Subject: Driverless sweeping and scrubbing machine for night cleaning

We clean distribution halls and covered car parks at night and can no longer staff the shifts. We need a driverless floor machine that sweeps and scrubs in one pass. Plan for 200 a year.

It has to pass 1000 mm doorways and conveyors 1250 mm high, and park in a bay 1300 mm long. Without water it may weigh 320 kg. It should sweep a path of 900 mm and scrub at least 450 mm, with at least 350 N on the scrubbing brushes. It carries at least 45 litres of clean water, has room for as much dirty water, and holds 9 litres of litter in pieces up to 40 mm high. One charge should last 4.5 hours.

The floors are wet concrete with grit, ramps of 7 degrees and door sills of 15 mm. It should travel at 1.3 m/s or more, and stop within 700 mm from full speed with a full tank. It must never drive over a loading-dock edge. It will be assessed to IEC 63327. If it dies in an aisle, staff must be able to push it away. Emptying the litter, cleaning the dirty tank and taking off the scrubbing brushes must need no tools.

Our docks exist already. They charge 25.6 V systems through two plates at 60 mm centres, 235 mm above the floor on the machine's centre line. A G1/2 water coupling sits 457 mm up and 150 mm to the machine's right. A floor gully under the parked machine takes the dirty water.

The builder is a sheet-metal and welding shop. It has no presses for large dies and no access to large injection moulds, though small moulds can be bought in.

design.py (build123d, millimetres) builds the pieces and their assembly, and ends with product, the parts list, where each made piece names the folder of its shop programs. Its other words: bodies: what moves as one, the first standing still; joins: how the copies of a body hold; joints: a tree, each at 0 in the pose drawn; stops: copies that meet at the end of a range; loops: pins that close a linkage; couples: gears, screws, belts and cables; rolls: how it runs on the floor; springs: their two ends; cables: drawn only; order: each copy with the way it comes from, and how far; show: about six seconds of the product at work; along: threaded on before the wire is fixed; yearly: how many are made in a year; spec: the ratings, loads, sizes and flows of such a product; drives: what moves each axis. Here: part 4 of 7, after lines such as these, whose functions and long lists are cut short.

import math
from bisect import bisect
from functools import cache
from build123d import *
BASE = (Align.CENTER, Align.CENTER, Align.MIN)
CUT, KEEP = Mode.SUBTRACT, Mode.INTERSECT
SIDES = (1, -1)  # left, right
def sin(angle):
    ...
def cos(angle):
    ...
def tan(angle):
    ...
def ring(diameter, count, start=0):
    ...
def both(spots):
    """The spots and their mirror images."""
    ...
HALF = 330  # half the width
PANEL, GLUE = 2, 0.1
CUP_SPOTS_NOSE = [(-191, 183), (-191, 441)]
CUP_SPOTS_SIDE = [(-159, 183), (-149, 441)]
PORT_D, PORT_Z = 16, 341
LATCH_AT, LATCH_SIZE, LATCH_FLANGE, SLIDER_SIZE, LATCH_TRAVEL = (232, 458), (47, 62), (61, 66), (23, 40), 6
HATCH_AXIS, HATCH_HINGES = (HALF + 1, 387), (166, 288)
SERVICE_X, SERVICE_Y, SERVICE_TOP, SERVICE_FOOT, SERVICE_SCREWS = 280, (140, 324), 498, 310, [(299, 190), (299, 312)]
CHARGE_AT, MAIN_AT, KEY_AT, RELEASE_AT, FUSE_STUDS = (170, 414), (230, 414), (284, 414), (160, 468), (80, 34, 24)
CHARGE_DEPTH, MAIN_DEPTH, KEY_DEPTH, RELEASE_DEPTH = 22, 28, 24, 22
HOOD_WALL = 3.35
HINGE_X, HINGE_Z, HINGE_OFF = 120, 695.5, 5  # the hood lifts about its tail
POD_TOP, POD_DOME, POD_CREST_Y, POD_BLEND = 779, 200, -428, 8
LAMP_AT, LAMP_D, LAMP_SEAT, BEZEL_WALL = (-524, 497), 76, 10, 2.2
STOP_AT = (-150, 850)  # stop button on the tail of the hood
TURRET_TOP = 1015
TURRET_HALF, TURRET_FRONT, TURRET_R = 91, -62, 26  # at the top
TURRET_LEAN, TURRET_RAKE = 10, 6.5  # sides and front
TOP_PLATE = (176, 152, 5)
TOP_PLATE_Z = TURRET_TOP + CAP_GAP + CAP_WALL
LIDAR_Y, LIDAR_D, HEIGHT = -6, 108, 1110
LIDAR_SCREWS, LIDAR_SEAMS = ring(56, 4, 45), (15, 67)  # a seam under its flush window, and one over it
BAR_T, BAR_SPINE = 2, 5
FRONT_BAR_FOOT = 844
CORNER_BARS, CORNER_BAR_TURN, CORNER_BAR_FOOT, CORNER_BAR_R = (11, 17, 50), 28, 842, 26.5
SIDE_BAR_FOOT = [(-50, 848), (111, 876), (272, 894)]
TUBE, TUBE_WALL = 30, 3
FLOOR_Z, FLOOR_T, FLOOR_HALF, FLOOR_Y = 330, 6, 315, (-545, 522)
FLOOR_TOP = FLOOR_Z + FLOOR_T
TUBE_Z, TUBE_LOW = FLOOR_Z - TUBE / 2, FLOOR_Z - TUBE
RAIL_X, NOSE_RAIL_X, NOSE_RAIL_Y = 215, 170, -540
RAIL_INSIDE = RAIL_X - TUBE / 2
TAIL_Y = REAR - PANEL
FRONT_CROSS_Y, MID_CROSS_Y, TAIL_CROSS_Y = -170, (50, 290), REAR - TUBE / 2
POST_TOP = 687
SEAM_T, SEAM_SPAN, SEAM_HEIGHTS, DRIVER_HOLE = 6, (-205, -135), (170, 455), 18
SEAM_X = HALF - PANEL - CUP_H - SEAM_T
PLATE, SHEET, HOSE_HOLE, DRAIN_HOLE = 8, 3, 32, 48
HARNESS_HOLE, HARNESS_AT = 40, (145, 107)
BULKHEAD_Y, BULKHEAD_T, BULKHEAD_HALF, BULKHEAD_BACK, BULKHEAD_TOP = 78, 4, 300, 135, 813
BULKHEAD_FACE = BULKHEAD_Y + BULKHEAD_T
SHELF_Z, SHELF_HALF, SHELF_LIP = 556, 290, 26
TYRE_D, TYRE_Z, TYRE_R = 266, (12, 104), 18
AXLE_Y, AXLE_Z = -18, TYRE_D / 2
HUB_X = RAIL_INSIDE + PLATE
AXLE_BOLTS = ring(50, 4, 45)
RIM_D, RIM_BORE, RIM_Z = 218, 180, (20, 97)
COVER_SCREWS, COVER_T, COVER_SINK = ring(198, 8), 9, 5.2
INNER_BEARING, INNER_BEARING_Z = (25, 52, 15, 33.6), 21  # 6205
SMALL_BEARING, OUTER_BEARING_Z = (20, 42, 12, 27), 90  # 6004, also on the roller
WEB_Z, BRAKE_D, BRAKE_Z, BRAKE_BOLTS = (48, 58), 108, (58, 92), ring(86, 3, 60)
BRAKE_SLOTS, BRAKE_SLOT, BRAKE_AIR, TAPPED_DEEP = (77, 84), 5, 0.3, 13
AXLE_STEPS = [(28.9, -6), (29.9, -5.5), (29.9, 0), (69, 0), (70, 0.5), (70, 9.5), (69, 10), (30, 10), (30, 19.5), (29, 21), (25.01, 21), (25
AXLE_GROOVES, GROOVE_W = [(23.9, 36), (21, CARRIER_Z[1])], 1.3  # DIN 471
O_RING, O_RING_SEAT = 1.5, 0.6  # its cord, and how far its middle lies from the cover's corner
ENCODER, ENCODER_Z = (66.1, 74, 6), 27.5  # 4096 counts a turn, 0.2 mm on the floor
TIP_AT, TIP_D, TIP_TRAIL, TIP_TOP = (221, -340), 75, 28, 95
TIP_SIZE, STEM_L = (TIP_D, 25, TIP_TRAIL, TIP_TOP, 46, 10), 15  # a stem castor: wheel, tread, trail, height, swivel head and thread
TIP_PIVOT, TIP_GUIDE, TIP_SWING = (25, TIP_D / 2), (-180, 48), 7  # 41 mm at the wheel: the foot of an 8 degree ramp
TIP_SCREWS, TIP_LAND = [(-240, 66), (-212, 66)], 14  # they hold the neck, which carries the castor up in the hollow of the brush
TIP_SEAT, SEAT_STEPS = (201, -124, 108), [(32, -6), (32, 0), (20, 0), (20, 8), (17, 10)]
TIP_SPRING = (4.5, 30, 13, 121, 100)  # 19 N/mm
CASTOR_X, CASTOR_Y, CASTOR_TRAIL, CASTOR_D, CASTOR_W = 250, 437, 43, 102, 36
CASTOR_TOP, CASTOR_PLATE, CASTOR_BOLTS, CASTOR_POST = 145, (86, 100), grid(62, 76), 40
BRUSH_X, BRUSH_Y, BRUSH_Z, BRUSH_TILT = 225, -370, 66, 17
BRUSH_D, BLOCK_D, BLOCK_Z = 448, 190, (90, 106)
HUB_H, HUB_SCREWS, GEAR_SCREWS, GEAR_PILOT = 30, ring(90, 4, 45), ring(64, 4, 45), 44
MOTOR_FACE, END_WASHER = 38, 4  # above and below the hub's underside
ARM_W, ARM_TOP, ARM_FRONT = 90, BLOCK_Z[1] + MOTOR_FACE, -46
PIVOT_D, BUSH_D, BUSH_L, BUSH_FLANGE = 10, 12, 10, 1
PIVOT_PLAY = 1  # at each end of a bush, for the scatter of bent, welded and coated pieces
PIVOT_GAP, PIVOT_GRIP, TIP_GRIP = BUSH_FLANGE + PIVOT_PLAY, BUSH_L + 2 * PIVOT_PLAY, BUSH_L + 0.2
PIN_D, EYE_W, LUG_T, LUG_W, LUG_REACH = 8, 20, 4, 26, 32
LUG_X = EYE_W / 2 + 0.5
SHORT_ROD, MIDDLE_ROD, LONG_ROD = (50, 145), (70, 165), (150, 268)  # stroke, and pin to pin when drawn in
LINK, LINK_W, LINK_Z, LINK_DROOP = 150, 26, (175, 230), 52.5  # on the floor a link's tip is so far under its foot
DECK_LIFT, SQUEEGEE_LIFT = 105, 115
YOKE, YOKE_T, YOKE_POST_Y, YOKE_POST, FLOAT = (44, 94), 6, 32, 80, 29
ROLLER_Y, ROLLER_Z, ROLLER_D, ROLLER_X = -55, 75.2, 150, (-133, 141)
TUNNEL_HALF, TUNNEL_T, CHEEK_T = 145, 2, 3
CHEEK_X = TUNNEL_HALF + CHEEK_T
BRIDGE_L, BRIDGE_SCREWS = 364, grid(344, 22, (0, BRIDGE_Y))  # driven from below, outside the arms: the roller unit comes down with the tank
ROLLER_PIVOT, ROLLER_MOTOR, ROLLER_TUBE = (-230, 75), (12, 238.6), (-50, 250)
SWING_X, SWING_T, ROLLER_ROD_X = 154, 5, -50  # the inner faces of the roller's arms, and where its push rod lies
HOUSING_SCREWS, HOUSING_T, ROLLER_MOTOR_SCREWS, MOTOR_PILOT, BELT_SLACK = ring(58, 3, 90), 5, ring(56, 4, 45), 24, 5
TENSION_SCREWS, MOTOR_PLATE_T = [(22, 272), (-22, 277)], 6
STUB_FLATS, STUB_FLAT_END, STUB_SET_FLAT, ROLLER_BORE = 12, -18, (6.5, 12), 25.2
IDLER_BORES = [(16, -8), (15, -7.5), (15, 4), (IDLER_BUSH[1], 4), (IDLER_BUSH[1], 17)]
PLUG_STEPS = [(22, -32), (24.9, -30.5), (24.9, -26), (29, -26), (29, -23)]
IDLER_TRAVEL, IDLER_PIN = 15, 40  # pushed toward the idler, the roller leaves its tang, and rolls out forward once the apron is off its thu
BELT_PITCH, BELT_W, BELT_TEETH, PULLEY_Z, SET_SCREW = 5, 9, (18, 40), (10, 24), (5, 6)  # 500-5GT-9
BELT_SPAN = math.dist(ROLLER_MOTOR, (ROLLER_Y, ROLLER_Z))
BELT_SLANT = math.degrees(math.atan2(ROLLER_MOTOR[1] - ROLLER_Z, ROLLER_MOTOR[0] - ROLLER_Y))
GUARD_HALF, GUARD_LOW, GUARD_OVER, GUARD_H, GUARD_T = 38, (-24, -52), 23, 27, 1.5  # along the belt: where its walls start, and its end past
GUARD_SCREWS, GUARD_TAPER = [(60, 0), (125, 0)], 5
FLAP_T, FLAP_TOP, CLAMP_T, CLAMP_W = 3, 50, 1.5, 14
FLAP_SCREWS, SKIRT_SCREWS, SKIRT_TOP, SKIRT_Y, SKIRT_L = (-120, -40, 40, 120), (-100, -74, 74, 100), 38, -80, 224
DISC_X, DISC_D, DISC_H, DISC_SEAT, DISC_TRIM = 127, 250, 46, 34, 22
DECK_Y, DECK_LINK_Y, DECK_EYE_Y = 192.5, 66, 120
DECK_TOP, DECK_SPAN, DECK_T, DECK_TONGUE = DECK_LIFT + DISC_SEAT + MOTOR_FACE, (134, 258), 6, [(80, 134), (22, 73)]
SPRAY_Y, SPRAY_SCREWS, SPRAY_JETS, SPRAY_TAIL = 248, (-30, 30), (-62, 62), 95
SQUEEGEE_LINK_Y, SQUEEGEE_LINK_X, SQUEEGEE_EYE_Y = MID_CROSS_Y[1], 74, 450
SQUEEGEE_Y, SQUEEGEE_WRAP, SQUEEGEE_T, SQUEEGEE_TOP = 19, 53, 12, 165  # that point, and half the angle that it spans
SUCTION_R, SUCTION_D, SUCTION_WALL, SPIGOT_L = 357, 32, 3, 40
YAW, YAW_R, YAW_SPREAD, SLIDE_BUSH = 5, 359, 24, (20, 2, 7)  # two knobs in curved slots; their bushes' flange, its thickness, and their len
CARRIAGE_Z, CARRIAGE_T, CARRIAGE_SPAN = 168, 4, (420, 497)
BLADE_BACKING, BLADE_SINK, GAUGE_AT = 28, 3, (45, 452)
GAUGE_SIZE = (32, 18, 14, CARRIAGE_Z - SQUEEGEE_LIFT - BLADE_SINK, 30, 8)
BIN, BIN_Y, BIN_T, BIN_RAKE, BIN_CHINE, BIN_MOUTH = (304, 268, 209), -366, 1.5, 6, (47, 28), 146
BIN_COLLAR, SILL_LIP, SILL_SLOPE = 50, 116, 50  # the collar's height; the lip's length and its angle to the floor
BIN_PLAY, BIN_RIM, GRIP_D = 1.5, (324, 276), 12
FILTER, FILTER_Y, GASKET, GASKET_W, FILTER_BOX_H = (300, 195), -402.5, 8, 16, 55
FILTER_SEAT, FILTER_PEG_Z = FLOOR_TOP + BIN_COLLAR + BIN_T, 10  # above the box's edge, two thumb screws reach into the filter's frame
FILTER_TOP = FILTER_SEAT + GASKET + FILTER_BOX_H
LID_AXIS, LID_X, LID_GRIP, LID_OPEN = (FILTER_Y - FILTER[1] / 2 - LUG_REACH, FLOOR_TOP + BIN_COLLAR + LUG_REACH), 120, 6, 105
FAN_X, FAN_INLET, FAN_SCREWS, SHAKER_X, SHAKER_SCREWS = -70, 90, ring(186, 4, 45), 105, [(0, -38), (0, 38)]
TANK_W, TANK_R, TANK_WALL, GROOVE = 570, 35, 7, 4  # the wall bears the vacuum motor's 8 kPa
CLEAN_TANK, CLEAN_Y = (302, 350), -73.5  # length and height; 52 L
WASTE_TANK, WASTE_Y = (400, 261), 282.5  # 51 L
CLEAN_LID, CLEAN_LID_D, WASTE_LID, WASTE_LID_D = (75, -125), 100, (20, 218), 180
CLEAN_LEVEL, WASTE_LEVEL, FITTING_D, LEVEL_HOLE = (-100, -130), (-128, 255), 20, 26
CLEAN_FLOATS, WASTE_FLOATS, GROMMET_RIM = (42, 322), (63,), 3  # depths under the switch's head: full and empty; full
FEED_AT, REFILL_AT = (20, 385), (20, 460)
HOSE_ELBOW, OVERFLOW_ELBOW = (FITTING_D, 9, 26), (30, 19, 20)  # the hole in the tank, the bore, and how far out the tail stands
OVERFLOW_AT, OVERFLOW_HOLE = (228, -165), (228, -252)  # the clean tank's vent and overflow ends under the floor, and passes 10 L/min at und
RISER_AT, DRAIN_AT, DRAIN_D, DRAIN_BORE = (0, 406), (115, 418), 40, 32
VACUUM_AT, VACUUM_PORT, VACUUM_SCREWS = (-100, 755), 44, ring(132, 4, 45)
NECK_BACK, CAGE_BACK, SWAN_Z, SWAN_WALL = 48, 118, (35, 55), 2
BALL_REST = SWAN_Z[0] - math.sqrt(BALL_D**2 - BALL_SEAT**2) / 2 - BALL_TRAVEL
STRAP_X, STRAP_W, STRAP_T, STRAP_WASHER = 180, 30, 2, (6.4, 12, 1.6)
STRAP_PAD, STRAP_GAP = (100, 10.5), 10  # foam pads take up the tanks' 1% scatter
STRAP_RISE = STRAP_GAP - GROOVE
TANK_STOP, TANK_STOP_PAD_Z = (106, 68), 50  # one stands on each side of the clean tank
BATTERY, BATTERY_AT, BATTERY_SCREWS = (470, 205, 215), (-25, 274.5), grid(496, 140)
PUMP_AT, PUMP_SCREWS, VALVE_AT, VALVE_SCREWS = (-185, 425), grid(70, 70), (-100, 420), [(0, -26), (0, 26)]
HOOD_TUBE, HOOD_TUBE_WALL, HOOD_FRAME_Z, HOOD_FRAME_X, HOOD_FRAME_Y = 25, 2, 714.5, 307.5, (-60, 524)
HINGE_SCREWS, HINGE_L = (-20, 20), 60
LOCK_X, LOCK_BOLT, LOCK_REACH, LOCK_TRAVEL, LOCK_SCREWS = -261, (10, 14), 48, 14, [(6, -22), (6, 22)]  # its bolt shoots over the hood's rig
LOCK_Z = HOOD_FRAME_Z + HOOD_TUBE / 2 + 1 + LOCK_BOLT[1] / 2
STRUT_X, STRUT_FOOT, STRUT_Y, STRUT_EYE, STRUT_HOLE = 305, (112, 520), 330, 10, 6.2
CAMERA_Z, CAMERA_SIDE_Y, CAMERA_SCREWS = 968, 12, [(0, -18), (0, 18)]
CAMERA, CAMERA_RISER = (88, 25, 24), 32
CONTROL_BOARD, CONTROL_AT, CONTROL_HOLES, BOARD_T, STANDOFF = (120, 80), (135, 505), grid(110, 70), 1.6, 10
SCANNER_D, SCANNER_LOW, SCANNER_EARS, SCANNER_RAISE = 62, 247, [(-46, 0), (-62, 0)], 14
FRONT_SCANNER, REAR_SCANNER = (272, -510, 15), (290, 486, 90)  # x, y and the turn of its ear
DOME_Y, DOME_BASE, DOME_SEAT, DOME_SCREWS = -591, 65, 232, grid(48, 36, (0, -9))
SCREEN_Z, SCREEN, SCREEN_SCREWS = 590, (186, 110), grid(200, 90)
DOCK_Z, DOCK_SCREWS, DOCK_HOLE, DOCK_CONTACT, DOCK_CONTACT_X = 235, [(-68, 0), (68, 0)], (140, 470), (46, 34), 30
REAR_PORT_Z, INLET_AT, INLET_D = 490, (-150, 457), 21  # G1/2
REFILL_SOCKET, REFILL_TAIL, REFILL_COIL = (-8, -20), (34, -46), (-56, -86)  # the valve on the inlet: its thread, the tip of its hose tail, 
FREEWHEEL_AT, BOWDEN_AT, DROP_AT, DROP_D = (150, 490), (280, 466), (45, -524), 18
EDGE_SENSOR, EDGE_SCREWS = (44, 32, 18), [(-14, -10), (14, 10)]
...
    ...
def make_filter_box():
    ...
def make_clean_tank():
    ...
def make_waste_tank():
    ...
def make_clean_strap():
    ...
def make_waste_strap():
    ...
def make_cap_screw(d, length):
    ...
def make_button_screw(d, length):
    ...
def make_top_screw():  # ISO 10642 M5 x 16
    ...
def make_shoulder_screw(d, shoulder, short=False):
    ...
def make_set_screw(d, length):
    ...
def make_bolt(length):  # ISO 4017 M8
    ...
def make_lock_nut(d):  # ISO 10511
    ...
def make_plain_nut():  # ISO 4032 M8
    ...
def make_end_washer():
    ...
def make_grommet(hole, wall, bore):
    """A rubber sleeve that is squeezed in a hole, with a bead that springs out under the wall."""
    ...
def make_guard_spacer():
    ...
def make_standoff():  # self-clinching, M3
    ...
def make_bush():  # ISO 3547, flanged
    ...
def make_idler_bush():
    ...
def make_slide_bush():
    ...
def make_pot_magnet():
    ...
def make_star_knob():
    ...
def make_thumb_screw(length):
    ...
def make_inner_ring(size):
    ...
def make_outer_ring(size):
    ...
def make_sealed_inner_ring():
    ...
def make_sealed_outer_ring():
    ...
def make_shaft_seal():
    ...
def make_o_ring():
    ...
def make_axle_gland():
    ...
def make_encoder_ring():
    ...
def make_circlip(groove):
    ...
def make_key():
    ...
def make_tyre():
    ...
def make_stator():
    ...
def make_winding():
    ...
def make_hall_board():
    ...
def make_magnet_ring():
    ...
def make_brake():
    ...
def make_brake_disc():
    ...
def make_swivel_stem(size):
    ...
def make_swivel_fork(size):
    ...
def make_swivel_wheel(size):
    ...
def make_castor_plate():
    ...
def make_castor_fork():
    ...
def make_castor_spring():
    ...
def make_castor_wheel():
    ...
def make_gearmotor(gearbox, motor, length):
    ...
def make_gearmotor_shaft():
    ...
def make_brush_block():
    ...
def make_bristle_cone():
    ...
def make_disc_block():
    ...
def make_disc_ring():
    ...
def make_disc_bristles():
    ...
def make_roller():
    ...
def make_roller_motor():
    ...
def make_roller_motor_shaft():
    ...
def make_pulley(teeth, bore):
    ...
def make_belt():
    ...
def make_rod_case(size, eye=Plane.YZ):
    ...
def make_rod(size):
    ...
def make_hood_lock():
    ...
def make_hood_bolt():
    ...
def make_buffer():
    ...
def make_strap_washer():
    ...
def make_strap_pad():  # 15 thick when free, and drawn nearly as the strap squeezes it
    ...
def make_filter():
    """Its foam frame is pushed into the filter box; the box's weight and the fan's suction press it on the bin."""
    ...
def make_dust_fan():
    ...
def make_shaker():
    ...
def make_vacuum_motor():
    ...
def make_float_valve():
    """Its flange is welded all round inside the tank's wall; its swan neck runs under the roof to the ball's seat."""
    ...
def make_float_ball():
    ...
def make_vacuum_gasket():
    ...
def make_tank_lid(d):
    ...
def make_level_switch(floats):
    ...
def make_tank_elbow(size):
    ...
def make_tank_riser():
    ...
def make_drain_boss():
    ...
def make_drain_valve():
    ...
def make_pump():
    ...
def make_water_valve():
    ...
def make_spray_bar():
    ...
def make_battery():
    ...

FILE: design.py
def make_cased_unit(unit, fins=0):
    width, height, depth, _ = unit
    with BuildPart() as case:
        extrude(rounded(width + 28, min(height, 40), 4), amount=UNIT_EAR)
        extrude(rounded(width, height, 3), amount=depth)
        chamfer(case.edges().group_by(Axis.Z)[-1], 1.5)
        with Locations(*[(0, s * height / 2, depth - 10) for s in SIDES]), GridLocations(10, 1, int(width / 10) - 1, 1):
            Box(7, 2, 9, mode=CUT)  # sockets
        if fins:
            with Locations((0, 0, depth)), GridLocations(width / (fins + 1), 1, fins, 1):
                Box(4, height - 24, 12, mode=CUT)
        add(drills(Plane.XY, unit_ears((width, 0, 0, (0, 0))), CLEAR[4]), mode=CUT)
    return case.part


def make_fuse_block():
    with BuildPart() as block:
        add(make_cased_unit(FUSE_BLOCK))
        extrude(rounded(*FUSE_STUDS[:2], 2), amount=-FUSE_STUDS[2])  # studs under a cover, behind the panel
    return block.part


def make_main_switch():
    with BuildPart() as switch:
        add(lathe_part([(22, -MAIN_DEPTH), (22, 0), (46, 0), (46, 10), (38, 14)]))
        with Locations((0, 0, 21)):
            Box(10, 40, 16)
    return switch.part


def make_hood_release():
    return lathe_part([(10, -RELEASE_DEPTH), (22, -16), (22, 0), (28, 0), (28, 3), (8, 3), (8, 18), (30, 22), (30, 27), (24, 30)])


def make_freewheel_button():
    return lathe_part([(22, -30), (22, 0), (29, 0), (29, 5), (22, 6), (20, 8)])


def make_drop_sensor():
    return lathe_part([(DROP_D, -30), (DROP_D, 0), (24, 0), (24, 6), (12, 8), (12, 12)])


def make_edge_sensor():
    """It looks along x."""
    length, height, width = EDGE_SENSOR
    with BuildPart() as sensor:
        extrude(rounded(length, height, 3), amount=width / 2, both=True)
        extrude(Plane.YZ.offset(length / 2) * rounded(height - 10, width - 6, 2), amount=-0.5, mode=CUT)
        add(drills(Plane.XY, EDGE_SCREWS, CLEAR[4]), mode=CUT)
    return sensor.part


def make_charge_socket():
    with BuildPart() as socket:
        add(lathe_part([(30, -CHARGE_DEPTH), (30, 0), (42, 0), (42, 14)]))
        add(drills(Plane.XY.offset(14), ring(18, 3, 90), 7, 12), mode=CUT)
    return socket.part


def make_key_switch():
    with BuildPart() as switch:
        add(lathe_part([(22, -KEY_DEPTH), (22, 0), (30, 0), (30, 8), (20, 12)]))
        with Locations((0, 0, 18)):
            Box(3, 20, 14)
    return switch.part


def make_stop_button():
    return lathe_part([(22, -42), (22, 0), (30, 0), (30, 10), (18, 10), (18, 16), (40, 18), (40, 24), (30, 28)])


def make_refill_inlet():
    return lathe_part([(INLET_D, -20), (INLET_D, 0), (32, 0), (32, 12), (24, 16)], [(9, -20), (9, 8), (20, 16)])


def make_refill_valve():
    (mouth, seat), (tip, level), (top, low) = REFILL_SOCKET, REFILL_TAIL, REFILL_COIL
    with BuildPart() as valve:
        add(lathe_part([(26, top), (26, mouth)]))
        extrude(Plane.XY.offset(low) * rounded(30, 26, 3), amount=top - low)
        extrude(Plane.YZ * circles([(0, level)], 13), amount=tip)
        add(drills(Plane.XY, [(0, 0)], INLET_D, -seat) + drills(Plane.XY, [(0, 0)], 10, 6 - level) + drills(Plane.YZ.offset(tip), [(0, level)], 9, tip), mode=CUT)
    return valve.part


def make_screen():
    with BuildPart() as screen:
        extrude(rounded(SCREEN[0] + 28, SCREEN[1] + 12, 6), amount=4)
        extrude(rounded(*SCREEN, 3), amount=-22)
        extrude(Plane.XY.offset(4) * rounded(156, 88, 1), amount=-0.6, mode=CUT)
        add(drills(Plane.XY, SCREEN_SCREWS, CLEAR[4]), mode=CUT)
    return screen.part


def make_dock_block():
    with BuildPart() as block:
        extrude(rounded(156, 50, 6), amount=12)
        add(lathe_part([(28, -10), (28, 0)]))
        for side in SIDES:
            extrude(Plane.XY.offset(12) * rounded(*DOCK_CONTACT, 4, (side * DOCK_CONTACT_X, 0)), amount=-3, mode=CUT)
        add(drills(Plane.XY, DOCK_SCREWS, CLEAR[4]), mode=CUT)
    return block.part


def make_dock_contact():
    with BuildPart() as contact:
        extrude(rounded(*DOCK_CONTACT, 4), amount=5)
    return contact.part


def make_headlight():
    return lathe_part([(50, -44), (LAMP_D, -26), (LAMP_D, 0), (LAMP_D - 30, 2)])


def make_antenna():
    with BuildPart() as antenna:
        Sphere(POD_DOME - HOOD_WALL - GLUE)
        with Locations((0, 0, POD_DOME - 26)):
            Cylinder(40, 30, align=BASE, mode=KEEP)
    return antenna.part


def make_top_lidar():
    d, high = LIDAR_D, HEIGHT - TOP_PLATE_Z - TOP_PLATE[2]
    seams = [point for z in LIDAR_SEAMS for point in ((d, z), (d - 2, z), (d - 2, z + 1), (d, z + 1))]
    with BuildPart() as lidar:
        add(lathe_part([(d - 2, 0), (d, 1), *seams, (d, high - 3), (d - 5, high)]))
        with Locations((0, 0, high)), PolarLocations(d / 2, 54):
            Box(12, 2.6, 18, mode=CUT)  # cooling ribs
        add(drills(Plane.XY.offset(8), LIDAR_SCREWS, 4, 8), mode=CUT)
    return lidar.part


def make_dome_base():
    with BuildPart() as base:
        extrude(rounded(DOME_BASE - 2, DOME_BASE - 2, 9), amount=41)
        fillet(base.edges().group_by(Axis.Z)[-1], 8)
        extrude(rounded(DOME_BASE, DOME_BASE, 8), amount=31)  # a seam parts the case from its rounded, ribbed shoulder
        with Locations((DOME_BASE / 2, 0, 41), (-DOME_BASE / 2, 0, 41)), GridLocations(1, 9, 1, 6):
            Box(16, 4, 20, mode=CUT)
        Cylinder(25, 50, align=BASE)
        fillet(base.edges().group_by(Axis.Z)[-1], 1.5)
        add(drills(Plane.XY.offset(7), DOME_SCREWS, 3, 7), mode=CUT)
    return base.part


def make_dome():
    with BuildPart() as dome:
        Sphere(23)
        split(bisect_by=Plane.XY)
    return dome.part


def make_scanner():
    high = FLOOR_TOP - SCANNER_LOW
    with BuildPart() as scanner:
        add(lathe_part([(SCANNER_D - 6, -high), (SCANNER_D, 3 - high), (SCANNER_D, 12), (SCANNER_D - 4, 14)]))
        extrude(rounded(50, 20, 5, (-45, 0)), amount=4)
        add(drills(Plane.XY, SCANNER_EARS, CLEAR[5]), mode=CUT)
    return scanner.part


def make_port_camera():
    with BuildPart() as camera:
        extrude(Plane.XY.offset(-PANEL - 0.1) * rounded(28, 28, 3), amount=-20)
        add(lathe_part([(PORT_D, -3), (PORT_D, 0.3), (PORT_D - 3, 0.3), (PORT_D - 4, -0.3)]))
    return camera.part


def make_depth_camera():
    with BuildPart() as camera:
        extrude(rounded(*CAMERA[:2], 12), amount=CAMERA[2])
        extrude(rounded(16, 46, 4), amount=3)
        add(drills(Plane.XY.offset(CAMERA[2]), [(x, 0) for x in (-30, -8, 20, 32)], 9, 1) + drills(Plane.XY, CAMERA_SCREWS, CLEAR[3]), mode=CUT)
    return camera.part


# ---------------------------------------------------------------- where the copies stand; left comes before right
UP, DOWN, AHEAD, ASTERN, LEFT = (0, 0, 1), (0, 0, -1), (0, -1, 0), (0, 1, 0), (1, 0, 0)
FLIP = Rot(180, 0, 0)


def upright(point, way):
    """A place whose z is the given level way, with y up."""
    return facing(point, way, Vector(UP).cross(Vector(way)))


def flank(side, x, thickness, y=0, z=0):
    """A plate drawn in side view, its inner face x from the middle."""
    return upright((x if side > 0 else -x - thickness, y, z), LEFT)


def spread(places, spots, z=0):
    return [place * Pos(u, v, z) for place in places for u, v in spots]


def lugs(x, eye, rise, offsets=(LUG_X + LUG_T / 2, -LUG_X - LUG_T / 2)):
    return [facing((x + u, *eye), LEFT, Vector(0, *rise).cross(Vector(LEFT))) for u in offsets]


def across(y, z, half):
    return facing((half, y, z), (-1, 0, 0), UP)


HERE = Location()
HUBS = [facing((s * HUB_X, AXLE_Y, AXLE_Z), (s, 0, 0), UP) for s in SIDES]
CASTORS = [Pos(s * CASTOR_X, CASTOR_Y) for s in SIDES]
BRUSHES = [Location((s * BRUSH_X, BRUSH_Y, BRUSH_Z), (BRUSH_TILT, 0, 0)) for s in SIDES]
DISCS = [Pos(s * DISC_X, DECK_Y, DECK_LIFT) for s in SIDES]
SPINDLES = spread(BRUSHES, [(0, 0)], BLOCK_Z[1]) + spread(DISCS, [(0, 0)], DISC_SEAT)
ROLLER_ENDS = [upright((s * (SWING_X + SWING_T), ROLLER_Y, ROLLER_Z), (s, 0, 0)) for s in SIDES]
GUARD = ROLLER_ENDS[0] * Rot(0, 0, BELT_SLANT)
ROLLER_DRIVE = GUARD * Pos(BELT_SPAN, 0, -SWING_T)
TENSION_SEATS = [facing((SWING_X + SWING_T, *spot), LEFT) for spot in TENSION_SCREWS]
IDLER_SEAT = ROLLER_ENDS[1] * Pos(0, 0, PLUG_STEPS[-1][1])
FLAPS = [face.location for face in FLAP_FACES]
APRON_SEATS = spread([APRON_FACE.location], [(u, 0) for u in FLAP_SCREWS], TUNNEL_T)
SKIRTS = [upright((s * CHEEK_X, SKIRT_Y, SKIRT_TOP - CLAMP_W / 2), (s, 0, 0)) for s in SIDES]
FLAP_SEATS, SKIRT_SEATS = (spread(places, [(u, 0) for u in screws]) for places, screws in ((FLAPS, FLAP_SCREWS), (SKIRTS, SKIRT_SCREWS)))
TIPS = [Pos(spot) for spot in both([TIP_AT])]
TIP_SEATS = [Pos(spot) for spot in both([TIP_SEAT])]
TIP_PINS = [facing((s * (HUB_X + BUSH_FLANGE), *spot), (-s, 0, 0)) for s in SIDES for spot in (TIP_PIVOT, TIP_GUIDE)]
SQUEEGEE = Pos(0, SQUEEGEE_Y, SQUEEGEE_TOP)
SQUEEGEE_ENDS = [SQUEEGEE * seat.location for seat in end_seats()]
BLADE_SEATS = [SQUEEGEE * seat.location for seat in blade_seats(0, FLAP_T + 2 * CLAMP_T) + blade_seats(1, FLAP_T + CLAMP_T)] + spread(SQUEEGEE_ENDS, [(0, 0)], FLAP_T + CLAMP_T)
GAUGES = [Pos(*spot, SQUEEGEE_LIFT + BLADE_SINK) for spot in both([GAUGE_AT])]
GAUGE_AXLE = (0, GAUGE_SIZE[2], GAUGE_SIZE[0] / 2)
YOKES = [Pos(0, *seat) for seat in YOKE_SEATS]
POSTS = spread(YOKES, YOKE_POSTS)
ROD_LINES = [facing((x, *pin), (0, eye[0] - pin[0], eye[1] - pin[1]), (side, 0, 0)) for _, x, pin, eye, side, _ in RODS]
ROD_CASES = [line * Rot(0, 0, -90 * (rod[5] == MIDDLE_ROD)) for line, rod in zip(ROD_LINES, RODS)]  # the roller's has its motor on top
ROD_ENDS = [line * Pos(0, 0, math.dist(rod[2], rod[3])) for line, rod in zip(ROD_LINES, RODS)]
ROD_PINS = [facing((rod[1], *rod[end]), (-rod[4], 0, 0)) for end in (2, 3) for rod in RODS]  # five upper, five lower
PIN_GRIP = 2 * (LUG_X + LUG_T) + 1
LIFT_LUGS = [lug for (_, x, _, eye, *_), rise in zip(RODS, [(-sin(BRUSH_TILT), cos(BRUSH_TILT))] * 2 + [(1, 0), (0, -1), (0, -1)]) for lug in lugs(x, eye, rise)]
STRUT_LUGS = lugs(0, STRUT_HEAD, (0, -1), [s * (STRUT_X + STRUT_EYE / 2 + LUG_T / 2) for s in SIDES])
FILTER_LUGS = lugs(0, LID_AXIS, (-1, 0), [s * LID_X for s in SIDES])
LID_PINS = [facing((s * (LID_X + LID_GRIP / 2), *LID_AXIS), (-s, 0, 0)) for s in SIDES]
BIN_SEAT = Pos(0, BIN_Y, FLOOR_TOP + BIN_COLLAR)
BIN_SILL = BIN_SEAT * Location((0, BIN[1] / 2, -BIN_COLLAR), (90 - BIN_RAKE, 0, 0)) * Pos(0, BIN_COLLAR - 0.5, BIN_T / 2)
# Links: the deck's four, then the squeegee's; each as side, the face it lies against, the way its screws face, its foot, and from there to its tip.
LINKS = [(s, x, way, (y, z), link_reach(lift)) for x, way, y, lift in ((RAIL_INSIDE, -1, DECK_LINK_Y, DECK_LIFT), (SQUEEGEE_LINK_X, 1, SQUEEGEE_LINK_Y, SQUEEGEE_LIFT)) for s in SIDES for z in LINK_Z]
LINK_FEET = [facing((s * x, *foot), (s * way, 0, 0)) for s, x, way, foot, _ in LINKS]
LINK_TIPS = [Pos(0, *link[4]) * foot for link, foot in zip(LINKS, LINK_FEET)]
ARM_PIVOTS = [facing((s * (BRUSH_X + way * ARM_W / 2), *BRUSH_PIVOT), (s * way, 0, 0)) for s in SIDES for way in SIDES]
ROLLER_PIVOTS = [facing((s * (SWING_X - PIVOT_GAP), *ROLLER_PIVOT), (s, 0, 0)) for s in SIDES]
PIVOTS = LINK_FEET + LINK_TIPS + ARM_PIVOTS + ROLLER_PIVOTS
STRUTS = [facing((s * STRUT_X, *STRUT_FOOT), (0, STRUT_HEAD[0] - STRUT_FOOT[0], STRUT_HEAD[1] - STRUT_FOOT[1]), LEFT) for s in SIDES]
STRUT_PINS = [facing((s * (STRUT_X - way * STRUT_EYE / 2), *end), (s * way, 0, 0)) for end, way in ((STRUT_FOOT, 1), (STRUT_HEAD, -1)) for s in SIDES]
HINGES = [Pos(s * HINGE_X, *HINGE_AXIS) for s in SIDES]
HATCH_PIVOTS = [Pos(HATCH_AXIS[0], y, HATCH_AXIS[1]) for y in HATCH_HINGES]
LATCH = upright((HALF, *LATCH_AT), LEFT)
CUPS = [upright((s * (SEAM_X + SEAM_T), *spot), (s, 0, 0)) for spots in (CUP_SPOTS_NOSE, CUP_SPOTS_SIDE) for s in SIDES for spot in spots]
SCANNERS = [Location((s * x, y, FLOOR_TOP + rise), (0, 0, turn if s > 0 else 180 - turn)) for (x, y, turn), rise in ((FRONT_SCANNER, 0), (REAR_SCANNER, SCANNER_RAISE)) for s in SIDES]
MAST_SEATS = [face.location for face in MAST_FACES]
CAMERAS = [place * Pos(0, CAMERA_Z, out) for place, out in zip(MAST_SEATS, (0, CAMERA_RISER, CAMERA_RISER))]
EDGE_MOUNTS = [(s, *mount) for mount in (FRONT_EDGE, REAR_EDGE) for s in SIDES]
EDGE_HANGERS = [upright((s * x, y, 0), (-cos(turn), -s * sin(turn), 0)) for s, x, y, turn, _, _ in EDGE_MOUNTS]
EDGE_SENSORS = [place * Pos(*seat, -s * (LUG_T + EDGE_SENSOR[2]) / 2) * Rot(0, 0, -dip) for place, (s, *_, seat, dip) in zip(EDGE_HANGERS, EDGE_MOUNTS)]

EDGE_SEATS = [place * Pos(*spot, -s * EDGE_SENSOR[2] / 2) * Rot(90 + 90 * s, 0, 0) for place, (s, *_) in zip(EDGE_SENSORS, EDGE_MOUNTS) for spot in EDGE_SCREWS]
CLEAN, WASTE = Pos(0, CLEAN_Y, FLOOR_TOP), Pos(0, WASTE_Y, SHELF_Z + SHEET)
VACUUM = upright((VACUUM_AT[0], BULKHEAD_Y, VACUUM_AT[1]), AHEAD)
LOCK = upright((LOCK_X, BULKHEAD_Y, LOCK_Z), AHEAD)
LEVELS = [Pos(*CLEAN_LEVEL, CLEAN_TOP), Pos(*WASTE_LEVEL, WASTE_TOP)]
OVERFLOW = facing((*OVERFLOW_AT, CLEAN_TOP), UP, AHEAD)
SHUT_OFF = upright((VACUUM_AT[0], WASTE_Y - WASTE_TANK[0] / 2, VACUUM_AT[1]), AHEAD)
BALL = SHUT_OFF * Pos(0, BALL_REST, -CAGE_BACK)
FAN_SEATS = [Pos(x, y, FILTER_TOP) for x, y in moved(FAN_SCREWS, (FAN_X, FILTER_Y)) + moved(SHAKER_SCREWS, (SHAKER_X, FILTER_Y))]
PADS = [facing((s * STRAP_X, y, z), way, LEFT) for pair in (
    [(CLEAN_Y, CLEAN_TOP + STRAP_RISE, DOWN), (CLEAN_Y - CLEAN_TANK[0] / 2 - STRAP_RISE, (FLOOR_TOP + CLEAN_TOP) / 2, ASTERN)],
    [(WASTE_Y, WASTE_TOP + STRAP_RISE, DOWN), (WASTE_Y + WASTE_TANK[0] / 2 + STRAP_RISE, POST_TOP + 2 * STRAP_T + STRAP_PAD[0] / 2, AHEAD)]) for s in SIDES for y, z, way in pair]
PADS += [facing((s * (TANK_W / 2 + STRAP_GAP), CLEAN_Y, FLOOR_TOP + TANK_STOP_PAD_Z), (-s, 0, 0), UP) for s in SIDES]
REAR_SEATS = spread([REAR_FACE.location], moved(SCREEN_SCREWS, (0, SCREEN_Z)) + moved(DOCK_SCREWS, (0, DOCK_Z)))
HINGE_SEATS = spread([REAR_FACE.location], both([(HINGE_X + u, POST_TOP - TUBE / 2) for u in HINGE_SCREWS]))
FRAME_NUTS = [REAR_FACE.location * Pos(u, z, -PANEL * (1 + (z > TUBE_Z))) for u, z in rear_panel_screws()] + spread(HINGE_SEATS, [(0, 0)], -PANEL) + [Pos(s * STRAP_X, TAIL_CROSS_Y, POST_TOP) for s in SIDES]
CONTROL = upright((CONTROL_AT[0], BULKHEAD_Y, CONTROL_AT[1]), ASTERN)
CHARGE, MAIN_SWITCH, KEY_SWITCH, RELEASE, FUSES = (upright((SERVICE_X, *spot), LEFT) for spot in (CHARGE_AT, MAIN_AT, KEY_AT, RELEASE_AT, FUSE_BLOCK[3]))
FREEWHEEL = REAR_FACE.location * Pos(-FREEWHEEL_AT[0], FREEWHEEL_AT[1])
STOP = HOOD_TAIL.location * Pos(-STOP_AT[0], STOP_AT[1] - HINGE_Z)
INLET = REAR_FACE.location * Pos(-INLET_AT[0], INLET_AT[1])
SIDE_COMB_X = TURRET_HALF + (TURRET_TOP - SIDE_BAR_FOOT[0][1]) * tan(TURRET_LEAN) + 0.1
SIDE_COMBS = [facing((s * SIDE_COMB_X, 0, SIDE_BAR_FOOT[0][1]), (cos(TURRET_LEAN), 0, s * sin(TURRET_LEAN)), ASTERN) * Pos(0, 0, min(0, s * BAR_T)) for s in SIDES]
FRONT_COMB = facing((0, TURRET_FRONT - (TURRET_TOP - FRONT_BAR_FOOT) * tan(TURRET_RAKE) - 0.1, FRONT_BAR_FOOT), (0, -cos(TURRET_RAKE), sin(TURRET_RAKE)), LEFT)


def turret_corner(side):
    """The place of a comb on a leaning front corner of the turret: z runs up the corner, x out of its middle."""
    lean = Vector(side * tan(TURRET_LEAN), -tan(TURRET_RAKE))
    up = (Vector(UP) - lean).normalized()
    foot = Vector(side * (TURRET_HALF - TURRET_R), TURRET_FRONT + TURRET_R, CORNER_BAR_FOOT) + lean * (TURRET_TOP - CORNER_BAR_FOOT)
    return facing(foot, up, lean - up * lean.dot(up)) * Pos(TURRET_R * up.Z + GLUE - CORNER_BAR_R, 0) * Rot(0, 0, side * (45 - lean.get_angle(Vector(AHEAD))))


def on_bulkhead(unit):
    return upright((unit[3][0], BULKHEAD_FACE, unit[3][1]), ASTERN)


if __name__ == "__main__":
    eye_lug, link, bush, hub, cup, gallows, seam_plate = make_eye_lug(), make_link(), make_bush(), make_brush_hub(), make_screw_cup(), make_gallows(), make_seam_plate()
    gear_shaft, scanner, standoff, side_comb, slot_frame = make_gearmotor_shaft(), make_scanner(), make_standoff(), make_side_light_comb(), make_slot_frame()
    assembly = Compound(children=[
        Pos(0, 0, FLOOR_Z) * make_floor(),  # Floor-1
        *[facing((s * RAIL_X, FRONT_CROSS_Y + TUBE / 2, TUBE_Z), ASTERN, LEFT) * make_rail() for s in SIDES],  # Rail
        *[facing((s * NOSE_RAIL_X, NOSE_RAIL_Y, TUBE_Z), ASTERN, LEFT) * make_nose_rail() for s in SIDES],  # Nose rail
        across(FRONT_CROSS_Y, TUBE_Z, SEAM_X) * make_front_cross_tube(),  # Front cross tube-1
        *[across(y, TUBE_Z, RAIL_INSIDE) * make_cross_tube() for y in MID_CROSS_Y],  # Cross tube
        across(TAIL_CROSS_Y, TUBE_Z, RAIL_INSIDE) * make_sill_tube(),  # Sill tube-1
        across(TAIL_CROSS_Y, POST_TOP - TUBE / 2, RAIL_INSIDE) * make_hinge_tube(),  # Hinge tube-1
        *[Pos(s * RAIL_X, TAIL_Y - TUBE / 2, FLOOR_TOP) * make_rear_post() for s in SIDES],  # Rear post
        *[place * Pos(0, 0, CASTOR_TOP + PLATE) * make_castor_post() for place in CASTORS],  # Castor post
        *[place * Pos(0, 0, CASTOR_TOP) * make_castor_pad() for place in CASTORS],  # Castor pad
        *[flank(s, SEAM_X, SEAM_T) * seam_plate for s in SIDES],  # Seam plate
        *[flank(s, RAIL_INSIDE, PLATE) * make_wheel_hanger() for s in SIDES],  # Wheel hanger
        *[flank(s, x, PLATE, *BRUSH_PIVOT) * make_brush_lug() for s in SIDES for x in (BRUSH_X + ARM_W / 2 + PIVOT_GAP, BRUSH_X - ARM_W / 2 - PIVOT_GAP - PLATE)],  # Brush lug
        *[flank(s, SQUEEGEE_LINK_X - PLATE, PLATE, SQUEEGEE_LINK_Y, LINK_Z[0]) * make_squeegee_lug() for s in SIDES],  # Squeegee lug
        *[place * gallows for place in lugs(BRUSH_X, BRUSH_PIN, (0, 1)) + lugs(-BRUSH_X, BRUSH_PIN, (0, 1)) + [lug * FLIP for lug in lugs(ROLLER_ROD_X, ROLLER_PIN, (0, 1))]],  # Gallows
        *[place * make_tall_gallows() for pin in (DECK_PIN, SQUEEGEE_PIN) for place in lugs(0, pin, (0, 1))],  # Tall gallows
        *[place * make_lid_bracket() for place in lugs(0, LID_AXIS, (0, 1), [s * (LID_X + (LID_GRIP + LUG_T) / 2) for s in SIDES])],  # Lid bracket
        *[upright((*spot, FLOOR_TOP), LEFT) * make_tank_stop() for spot in TANK_STOPS],  # Tank stop
        *[Location((0, BIN_Y, FLOOR_TOP), (0, 0, 90 - 90 * s)) * make_bin_collar() for s in SIDES],  # Bin collar
        *[place * eye_lug for place in LIFT_LUGS + FILTER_LUGS],  # Eye lug
        *[place * make_gas_spring_lug() for place in STRUT_LUGS],  # Gas spring lug
        HERE * make_bulkhead(),  # Bulkhead-1
        HERE * make_shelf(),  # Shelf-1

        *[place * make_axle() for place in HUBS],  # Axle
        *[place * make_rim() for place in HUBS],  # Rim
        *[place * make_inner_cover() for place in HUBS],  # Inner cover
        *[place * make_outer_cover() for place in HUBS],  # Outer cover
        *[place * make_stator_carrier() for place in HUBS],  # Stator carrier
        *[place * make_tyre() for place in HUBS],  # Tyre
        *[place * make_stator() for place in HUBS],  # Stator
        *[place * make_winding() for place in HUBS],  # Winding
        *[place * make_hall_board() for place in HUBS],  # Hall board
        *[place * make_magnet_ring() for place in HUBS],  # Magnet ring
        *[place * make_brake() for place in HUBS],  # Brake
        *[place * Pos(0, 0, z) * make_brake_disc() for place in HUBS for z in BRAKE_SLOTS],  # Brake disc
        *[place * make_key() for place in HUBS],  # Key
        *[place * make_circlip(AXLE_GROOVES[0]) for place in HUBS],  # Bearing circlip
        *[place * make_circlip(AXLE_GROOVES[1]) for place in HUBS],  # Stator circlip
        *[place * Pos(0, 0, TYRE_Z[0]) * make_shaft_seal() for place in HUBS],  # Shaft seal
        *[place * Pos(0, 0, z) * make_o_ring() for place in HUBS for z in (RIM_Z[0] + O_RING_SEAT, RIM_Z[1] - O_RING_SEAT)],  # Cover O-ring
        *[place * Pos(0, 0, AXLE_STEPS[0][1]) * make_axle_gland() for place in HUBS],  # Axle gland
        *[place * Pos(0, 0, ENCODER_Z) * make_encoder_ring() for place in HUBS],  # Encoder ring
        *[place * Pos(0, 0, INNER_BEARING_Z) * make_inner_ring(INNER_BEARING) for place in HUBS],  # Wheel bearing inner ring
        *[place * Pos(0, 0, INNER_BEARING_Z) * make_outer_ring(INNER_BEARING) for place in HUBS],  # Wheel bearing outer ring
        *[place * make_sealed_inner_ring() for place in spread(HUBS, [(0, 0)], OUTER_BEARING_Z) + spread(ROLLER_ENDS, [(0, 0)], -SWING_T)],  # Small bearing inner ring
        *[place * make_sealed_outer_ring() for place in spread(HUBS, [(0, 0)], OUTER_BEARING_Z) + spread(ROLLER_ENDS, [(0, 0)], -SWING_T)],  # Small bearing outer ring
        *[place * make_cap_screw(5, 12) for place in spread(HUBS, COVER_SCREWS, RIM_Z[1] + COVER_T - COVER_SINK)],  # Outer cover screw
        *[place * FLIP * make_cap_screw(5, 12) for place in spread(HUBS, COVER_SCREWS, RIM_Z[0] - COVER_T + COVER_SINK)],  # Inner cover screw
        *[place * FLIP * make_cap_screw(5, 20) for place in spread(HUBS, BRAKE_BOLTS, WEB_Z[0])],  # Brake screw
        *[place * FLIP * make_bolt(16) for place in spread(HUBS, AXLE_BOLTS, -PLATE)],  # Axle screw

        *[flank(s, HUB_X + BUSH_FLANGE, PLATE) * make_anti_tip_rocker() for s in SIDES],  # Anti-tip rocker
        *[flank(s, TIP_AT[0] - PLATE / 2, PLATE) * make_anti_tip_neck() for s in SIDES],  # Anti-tip neck
        *[place * Pos(0, 0, TIP_TOP) * make_anti_tip_pad() for place in TIPS],  # Anti-tip pad
        *[place * end * make_spring_seat() for place in TIP_SEATS for end in (HERE, Pos(0, 0, TIP_SPRING[4]) * FLIP)],  # Spring seat
        *[place * make_anti_tip_spring() for place in TIP_SEATS],  # Anti-tip spring
        *[place * Pos(0, 0, TIP_TOP) * make_swivel_stem(TIP_SIZE) for place in TIPS],  # Anti-tip stem
        *[place * make_swivel_fork(TIP_SIZE) for place in TIPS],  # Anti-tip fork
        *[place * upright((0, TIP_TRAIL, TIP_D / 2), LEFT) * make_swivel_wheel(TIP_SIZE) for place in TIPS],  # Anti-tip wheel
        *[facing((s * (TIP_AT[0] + PLATE / 2), *spot), (s, 0, 0)) * make_cap_screw(8, 16) for s in SIDES for spot in TIP_SCREWS],  # Anti-tip screw
        *[place * Pos(0, 0, TIP_GRIP) * make_shoulder_screw(10, TIP_GRIP, short=True) for place in TIP_PINS],  # Anti-tip pin

        *[place * make_castor_plate() for place in CASTORS],  # Castor plate
        *[place * make_castor_fork() for place in CASTORS],  # Castor fork
        *[place * make_castor_spring() for place in CASTORS],  # Castor spring block
        *[place * upright((0, CASTOR_TRAIL, CASTOR_D / 2), LEFT) * make_castor_wheel() for place in CASTORS],  # Castor wheel
        *[place * make_bolt(25) for place in spread(CASTORS, CASTOR_BOLTS, CASTOR_TOP + PLATE)],  # Castor bolt
        *[place * FLIP * make_lock_nut(8) for place in spread(CASTORS, CASTOR_BOLTS, CASTOR_TOP - 7)],  # Castor nut

        *[place * make_brush_arm() for place in BRUSHES],  # Brush arm
        *[place * make_gearmotor(80, 70, 150) for place in SPINDLES[:2]],  # Brush gearmotor
        *[place * gear_shaft for place in SPINDLES[:2]],  # Brush gearmotor shaft
        *[place * make_gearmotor(96, 90, 146) for place in SPINDLES[2:]],  # Disc gearmotor
        *[place * gear_shaft for place in SPINDLES[2:]],  # Disc gearmotor shaft
        *[place * FLIP * make_cap_screw(6, 12) for place in spread(SPINDLES[:2], GEAR_SCREWS, MOTOR_FACE - SHEET)],  # Brush gearmotor screw
        *[place * FLIP * make_cap_screw(6, 16) for place in spread(SPINDLES[2:], GEAR_SCREWS, MOTOR_FACE - DECK_T)],  # Disc gearmotor screw
        *[place * hub for place in SPINDLES],  # Brush hub
        *[place * FLIP * make_end_washer() for place in SPINDLES],  # End washer
        *[place * Pos(0, 0, -END_WASHER) * FLIP * make_cap_screw(8, 16) for place in SPINDLES],  # End screw
        *[place * FLIP * make_cap_screw(6, 16) for place in spread(SPINDLES[:2], HUB_SCREWS, -8)],  # Brush screw
        *[place * make_pot_magnet() for place in spread(SPINDLES[2:], HUB_SCREWS)],  # Pot magnet
        *[place * make_brush_block() for place in BRUSHES],  # Side brush block
        *[place * make_bristle_cone() for place in BRUSHES],  # Side brush bristles
        *[place * make_disc_block() for place in DISCS],  # Disc block
        *[place * make_disc_ring() for place in DISCS],  # Disc ring
        *[place * make_disc_bristles() for place in DISCS],  # Disc bristles

        HERE * make_tunnel(),  # Tunnel-1
        *[flank(s, TUNNEL_HALF, CHEEK_T) * make_tunnel_cheek() for s in SIDES],  # Tunnel cheek
        HERE * make_ramp(),  # Ramp-1
        HERE * make_apron(),  # Apron-1
        *[place * make_thumb_screw(6) for place in APRON_SEATS],  # Apron screw
        Pos(0, 0, FLOOR_Z - PLATE) * make_tunnel_bridge(),  # Tunnel bridge-1
        *[Pos(x, y, FLOOR_Z - PLATE) * FLIP * make_cap_screw(6, 16) for x, y in BRIDGE_SCREWS],  # Tunnel screw
        *[flank(s, SWING_X - PIVOT_GAP - PLATE, PLATE, *ROLLER_PIVOT) * Rot(0, 0, -90) * make_roller_lug() for s in SIDES],  # Roller lug
        *[flank(s, SWING_X, SWING_T) * make_roller_arm() for s in SIDES],  # Roller arm
        across(*ROLLER_TUBE, SWING_X) * make_roller_tube(),  # Roller tube-1
        upright((0, ROLLER_Y, ROLLER_Z), LEFT) * make_roller(),  # Roller-1
        ROLLER_ENDS[0] * make_roller_stub(),  # Roller stub-1
        ROLLER_ENDS[1] * make_idler_stub(),  # Idler stub-1
        ROLLER_ENDS[1] * Pos(0, 0, IDLER_BORES[-2][1] + 0.5) * make_idler_bush(),  # Idler bush-1
        ROLLER_ENDS[1] * make_idler_plug(),  # Idler plug-1
        IDLER_SEAT * make_idler_spring(),  # Idler spring-1
        IDLER_SEAT * Pos(0, 0, IDLER_PIN) * make_shoulder_screw(8, IDLER_PIN, short=True),  # Idler pin-1
        *[place * make_bearing_housing() for place in ROLLER_ENDS],  # Bearing housing
        *[place * make_button_screw(5, 10) for place in spread(ROLLER_ENDS, HOUSING_SCREWS, HOUSING_T)],  # Housing screw
        flank(1, SWING_X - MOTOR_PLATE_T, MOTOR_PLATE_T) * make_motor_plate(),  # Motor plate-1
        *[place * make_top_screw() for place in spread([ROLLER_DRIVE], ROLLER_MOTOR_SCREWS, -0.05)],  # Roller screw
        *[place * make_strap_washer() for place in TENSION_SEATS],  # Tension washer
        *[place * Pos(0, 0, STRAP_WASHER[2]) * make_cap_screw(6, 12) for place in TENSION_SEATS],  # Tension screw
        ROLLER_DRIVE * Pos(0, 0, -MOTOR_PLATE_T) * make_roller_motor(),  # Roller motor-1
        ROLLER_DRIVE * make_roller_motor_shaft(),  # Roller motor shaft-1
        ROLLER_DRIVE * Pos(0, 0, SWING_T) * make_pulley(BELT_TEETH[0], 10),  # Motor pulley-1
        ROLLER_ENDS[0] * make_pulley(BELT_TEETH[1], 15),  # Roller pulley-1
        *[place * facing((x + SET_SCREW[1], 0, z + sum(PULLEY_Z) / 2), LEFT) * make_set_screw(*SET_SCREW) for place, x, z in ((ROLLER_DRIVE, 4.5, SWING_T), (ROLLER_ENDS[0], STUB_SET_FLAT[0], 0))],  # Set screw
        GUARD * Pos(0, 0, sum(PULLEY_Z) / 2) * make_belt(),  # Belt-1
        GUARD * make_belt_guard(),  # Belt guard-1
        *[place * make_guard_spacer() for place in spread([GUARD], GUARD_SCREWS)],  # Guard spacer
        *[place * make_button_screw(4, 35) for place in spread([GUARD], GUARD_SCREWS, GUARD_H)],  # Guard screw
        FLAPS[0] * make_front_flap(),  # Front flap-1
        FLAPS[1] * make_flap(),  # Flap-1
        *[place * Pos(0, 0, FLAP_T) * make_flap_strip() for place in FLAPS],  # Flap strip
        *[place * make_skirt() for place in SKIRTS],  # Skirt
        *[place * Pos(0, 0, FLAP_T) * make_skirt_strip() for place in SKIRTS],  # Skirt strip
        *[place * Pos(0, 0, -TUNNEL_T) * FLIP * make_button_screw(4, 12) for place in FLAP_SEATS],  # Flap screw
        *[place * Pos(0, 0, FLAP_T + CLAMP_T) * make_lock_nut(4) for place in FLAP_SEATS],  # Flap nut
        *[place * Pos(0, 0, FLAP_T + CLAMP_T) * make_button_screw(4, 8) for place in SKIRT_SEATS],  # Skirt screw

        HERE * make_deck(),  # Deck-1
        Pos(0, SPRAY_Y, DECK_TOP) * make_spray_bar(),  # Spray bar-1
        *[Pos(x, SPRAY_Y, DECK_TOP + 14) * make_cap_screw(4, 20) for x in SPRAY_SCREWS],  # Spray bar screw
        HERE * make_squeegee_carriage(),  # Squeegee carriage-1
        SQUEEGEE * make_squeegee_body(),  # Squeegee body-1
        SQUEEGEE * Pos(0, SUCTION_R) * make_suction_spigot(),  # Suction spigot-1
        SQUEEGEE * make_front_blade(),  # Front blade-1
        SQUEEGEE * make_rear_blade(),  # Rear blade-1
        SQUEEGEE * make_front_blade_strip(),  # Front blade strip-1
        SQUEEGEE * make_rear_blade_strip(),  # Rear blade strip-1
        SQUEEGEE * make_front_blade_backing(),  # Front blade backing-1
        *[place * make_end_seal() for place in SQUEEGEE_ENDS],  # End seal
        *[place * Pos(0, 0, FLAP_T) * make_end_seal_strip() for place in SQUEEGEE_ENDS],  # End seal strip
        *[place * make_button_screw(4, 12) for place in BLADE_SEATS],  # Blade screw
        *[Pos(*spot, CARRIAGE_Z) * make_swivel_stem(GAUGE_SIZE) for spot in both([GAUGE_AT])],  # Gauge stem
        *[place * make_swivel_fork(GAUGE_SIZE) for place in GAUGES],  # Gauge fork
        *[place * upright(GAUGE_AXLE, LEFT) * make_swivel_wheel(GAUGE_SIZE) for place in GAUGES],  # Gauge wheel
        *[Pos(*spot, CARRIAGE_Z + CARRIAGE_T) * make_lock_nut(8) for spot in both([GAUGE_AT])],  # Gauge nut
        *[place * make_slide_bush() for place in spread([SQUEEGEE], YAW_STUDS)],  # Slide bush
        *[place * make_star_knob() for place in spread([SQUEEGEE], YAW_STUDS, SLIDE_BUSH[2])],  # Yaw screw
        *[place * Pos(0, 0, YOKE_Z) * make_yoke() for place in YOKES],  # Yoke
        *[place * Pos(0, 0, YOKE_POST) * make_shoulder_screw(10, YOKE_POST) for place in POSTS],  # Yoke post
        *[place * make_deck_spring() for place in POSTS[:2]],  # Deck spring
        *[place * make_squeegee_spring() for place in POSTS[2:]],  # Squeegee spring
        *[facing((s * (x + way * (PIVOT_GAP + PLATE / 2)), *foot), LEFT, (0, *reach)) * link for s, x, way, foot, reach in LINKS],  # Link
        *[place * bush for place in spread(PIVOTS, [(0, 0)], PIVOT_PLAY) + TIP_PINS],  # Bush

        *[place * Pos(0, 0, PIVOT_GRIP) * make_shoulder_screw(10, PIVOT_GRIP) for place in PIVOTS],  # Pivot screw
        *[place * FLIP * make_lock_nut(8) for place in spread(LINK_TIPS[4:] + POSTS[2:], [(0, 0)], -CARRIAGE_T) + spread(ARM_PIVOTS, [(0, 0)], -SHEET)],  # Pivot nut
        *[place * FLIP * make_plain_nut() for place in spread(LINK_TIPS[:4] + POSTS[:2], [(0, 0)], -DECK_T)],  # Plain nut
        *[place * make_rod_case(SHORT_ROD) for place in ROD_CASES[:2]],  # Short actuator
        *[place * make_rod(SHORT_ROD) for place in ROD_ENDS[:2]],  # Short actuator rod
        ROD_CASES[2] * make_rod_case(MIDDLE_ROD, Plane.XZ),  # Middle actuator-1
        ROD_ENDS[2] * make_rod(MIDDLE_ROD),  # Middle actuator rod-1
        *[place * make_rod_case(LONG_ROD) for place in ROD_CASES[3:]],  # Long actuator
        *[place * make_rod(LONG_ROD) for place in ROD_ENDS[3:]],  # Long actuator rod
        *[place * Pos(0, 0, PIN_GRIP / 2) * make_shoulder_screw(8, PIN_GRIP) for place in ROD_PINS],  # Actuator pin
        *[place * Pos(0, 0, -PIN_GRIP / 2) * FLIP * make_lock_nut(6) for place in ROD_PINS],  # Actuator nut

        BIN_SEAT * make_bin_wrapper(),  # Bin wrapper-1
        BIN_SEAT * upright((0, (BIN_T - BIN[1]) / 2, 0), AHEAD) * make_bin_end(),  # Bin end-1
        BIN_SILL * make_bin_sill(),  # Bin sill-1
        BIN_SEAT * make_bin_rim(),  # Bin rim-1
        BIN_SEAT * facing((0, 0, -GRIP_D), LEFT) * make_bin_grip(),  # Bin grip-1
        Pos(0, FILTER_Y, FILTER_SEAT) * make_filter(),  # Filter-1
        Pos(0, FILTER_Y, FILTER_TOP) * make_filter_box(),  # Filter box-1
        *[facing((0, FILTER_Y + s * (FILTER[1] - SHEET) / 2, FILTER_TOP - PANEL), ASTERN, LEFT) * make_filter_box_end() for s in SIDES],  # Filter box end
        *[facing((s * FILTER[0] / 2, FILTER_Y, FILTER_SEAT + GASKET + FILTER_PEG_Z), (s, 0, 0)) * make_thumb_screw(12) for s in SIDES],  # Filter screw
        Pos(FAN_X, FILTER_Y, FILTER_TOP) * make_dust_fan(),  # Dust fan-1
        Pos(SHAKER_X, FILTER_Y, FILTER_TOP) * make_shaker(),  # Shaker-1
        *[place * Pos(0, 0, 3) * make_cap_screw(4, 12) for place in FAN_SEATS],  # Fan screw
        *[place * Pos(0, 0, -PANEL) * FLIP * make_lock_nut(4) for place in FAN_SEATS],  # Fan nut
        *[place * Pos(0, 0, LID_GRIP) * make_shoulder_screw(8, LID_GRIP) for place in LID_PINS],  # Lid pin
        *[place * Pos(0, 0, -LUG_T) * FLIP * make_lock_nut(6) for place in LID_PINS],  # Lid nut

        CLEAN * make_clean_tank(),  # Clean tank-1
        WASTE * make_waste_tank(),  # Waste tank-1
        *[Pos(s * STRAP_X, 0) * make_clean_strap() for s in SIDES],  # Clean strap
        *[Pos(s * STRAP_X, 0) * make_waste_strap() for s in SIDES],  # Waste strap
        *[place * make_strap_pad() for place in PADS],  # Strap pad
        *[Pos(s * STRAP_X, CLEAN_FOOT_Y, FLOOR_TOP + STRAP_T) * make_strap_washer() for s in SIDES],  # Strap washer
        *[Pos(s * STRAP_X, CLEAN_FOOT_Y, FLOOR_TOP + STRAP_T + STRAP_WASHER[2]) * make_cap_screw(6, 8) for s in SIDES],  # Clean strap screw
        *[Pos(s * STRAP_X, TAIL_CROSS_Y, POST_TOP + STRAP_T) * make_cap_screw(6, 16) for s in SIDES],  # Waste strap screw
        *[facing((s * STRAP_X, BULKHEAD_Y - STRAP_T, z), AHEAD) * make_cap_screw(4, 6) for z in (CLEAN_TAB_Z, WASTE_TAB_Z) for s in SIDES],  # Strap tab screw
        *[Pos(s * STRAP_X, HOOD_FRAME_Y[0] + HOOD_TUBE / 2, CLEAN_TOP + STRAP_RISE + STRAP_T) * make_buffer() for s in SIDES],  # Buffer
        Pos(*CLEAN_LID, CLEAN_TOP) * make_tank_lid(CLEAN_LID_D),  # Clean lid-1
        Pos(*WASTE_LID, WASTE_TOP) * make_tank_lid(WASTE_LID_D),  # Waste lid-1
        *[place * make_grommet(LEVEL_HOLE, TANK_WALL, FITTING_D - 0.6) for place in LEVELS],  # Tank grommet
        LEVELS[0] * Pos(0, 0, GROMMET_RIM) * make_level_switch(CLEAN_FLOATS),  # Clean level switch-1
        LEVELS[1] * Pos(0, 0, GROMMET_RIM) * make_level_switch(WASTE_FLOATS),  # Waste level switch-1
        *[facing((-TANK_W / 2, *spot), (-1, 0, 0), ASTERN) * make_tank_elbow(HOSE_ELBOW) for spot in (FEED_AT, REFILL_AT)],  # Tank elbow
        OVERFLOW * make_tank_elbow(OVERFLOW_ELBOW),  # Overflow elbow-1
        Pos(*RISER_AT, SHELF_Z + SHEET) * make_tank_riser(),  # Tank riser-1
        Pos(*DRAIN_AT, SHELF_Z + SHEET) * make_drain_boss(),  # Drain boss-1
        Pos(*DRAIN_AT, SHELF_Z + SHEET) * make_drain_valve(),  # Drain valve-1
        SHUT_OFF * make_float_valve(),  # Float valve-1
        BALL * make_float_ball(),  # Float ball-1
        VACUUM * make_vacuum_gasket(),  # Vacuum gasket-1
        VACUUM * make_vacuum_motor(),  # Vacuum motor-1
        *[place * make_cap_screw(4, 8) for place in spread([VACUUM], VACUUM_SCREWS, 4)],  # Vacuum motor screw
        LOCK * make_hood_lock(),  # Hood lock-1
        LOCK * make_hood_bolt(),  # Hood bolt-1
        *[place * make_cap_screw(4, 8) for place in spread([LOCK], LOCK_SCREWS, UNIT_EAR)],  # Lock screw
        Pos(*PUMP_AT, FLOOR_TOP) * make_pump(),  # Pump-1
        Pos(*VALVE_AT, FLOOR_TOP) * make_water_valve(),  # Water valve-1
        *[Pos(x, y, FLOOR_TOP + 3) * make_cap_screw(5, 8) for x, y in moved(PUMP_SCREWS, PUMP_AT) + moved(VALVE_SCREWS, VALVE_AT)],  # Pump screw

        *[Pos(*spot, FLOOR_TOP) * make_grommet(HOSE_HOLE, FLOOR_T, HOSE_HOLE - 6) for spot in (DOCK_HOLE, OVERFLOW_HOLE)],  # Cable grommet
        Pos(*DRAIN_AT, FLOOR_TOP) * make_grommet(DRAIN_HOLE, FLOOR_T, DRAIN_HOLE - 8),  # Hose grommet-1
        *[Pos(*spot, FLOOR_TOP) * make_grommet(HARNESS_HOLE, FLOOR_T, HARNESS_HOLE - 10) for spot in both([HARNESS_AT])],  # Harness grommet
        Pos(*BATTERY_AT, FLOOR_TOP) * make_battery(),  # Battery-1
        *[Pos(x, y, FLOOR_TOP + 5) * make_cap_screw(6, 10) for x, y in moved(BATTERY_SCREWS, BATTERY_AT)],  # Battery screw
        on_bulkhead(WHEEL_DRIVE) * make_cased_unit(WHEEL_DRIVE, 13),  # Wheel drive-1
        on_bulkhead(BRUSH_DRIVE) * make_cased_unit(BRUSH_DRIVE, 13),  # Brush drive-1
        on_bulkhead(LIFT_DRIVE) * make_cased_unit(LIFT_DRIVE),  # Lift drive-1
        on_bulkhead(CONVERTER) * make_cased_unit(CONVERTER),  # Converter-1
        on_bulkhead(BRAKE_PACK) * make_cased_unit(BRAKE_PACK),  # Brake pack-1
        on_bulkhead(CONTACTOR) * make_cased_unit(CONTACTOR),  # Contactor-1
        on_bulkhead(SAFETY_RELAY) * make_cased_unit(SAFETY_RELAY),  # Safety relay-1
        *[upright((x, BULKHEAD_FACE + UNIT_EAR, z), ASTERN) * make_cap_screw(4, 8) for unit in BULKHEAD_UNITS for x, z in unit_ears(unit)],  # Unit screw
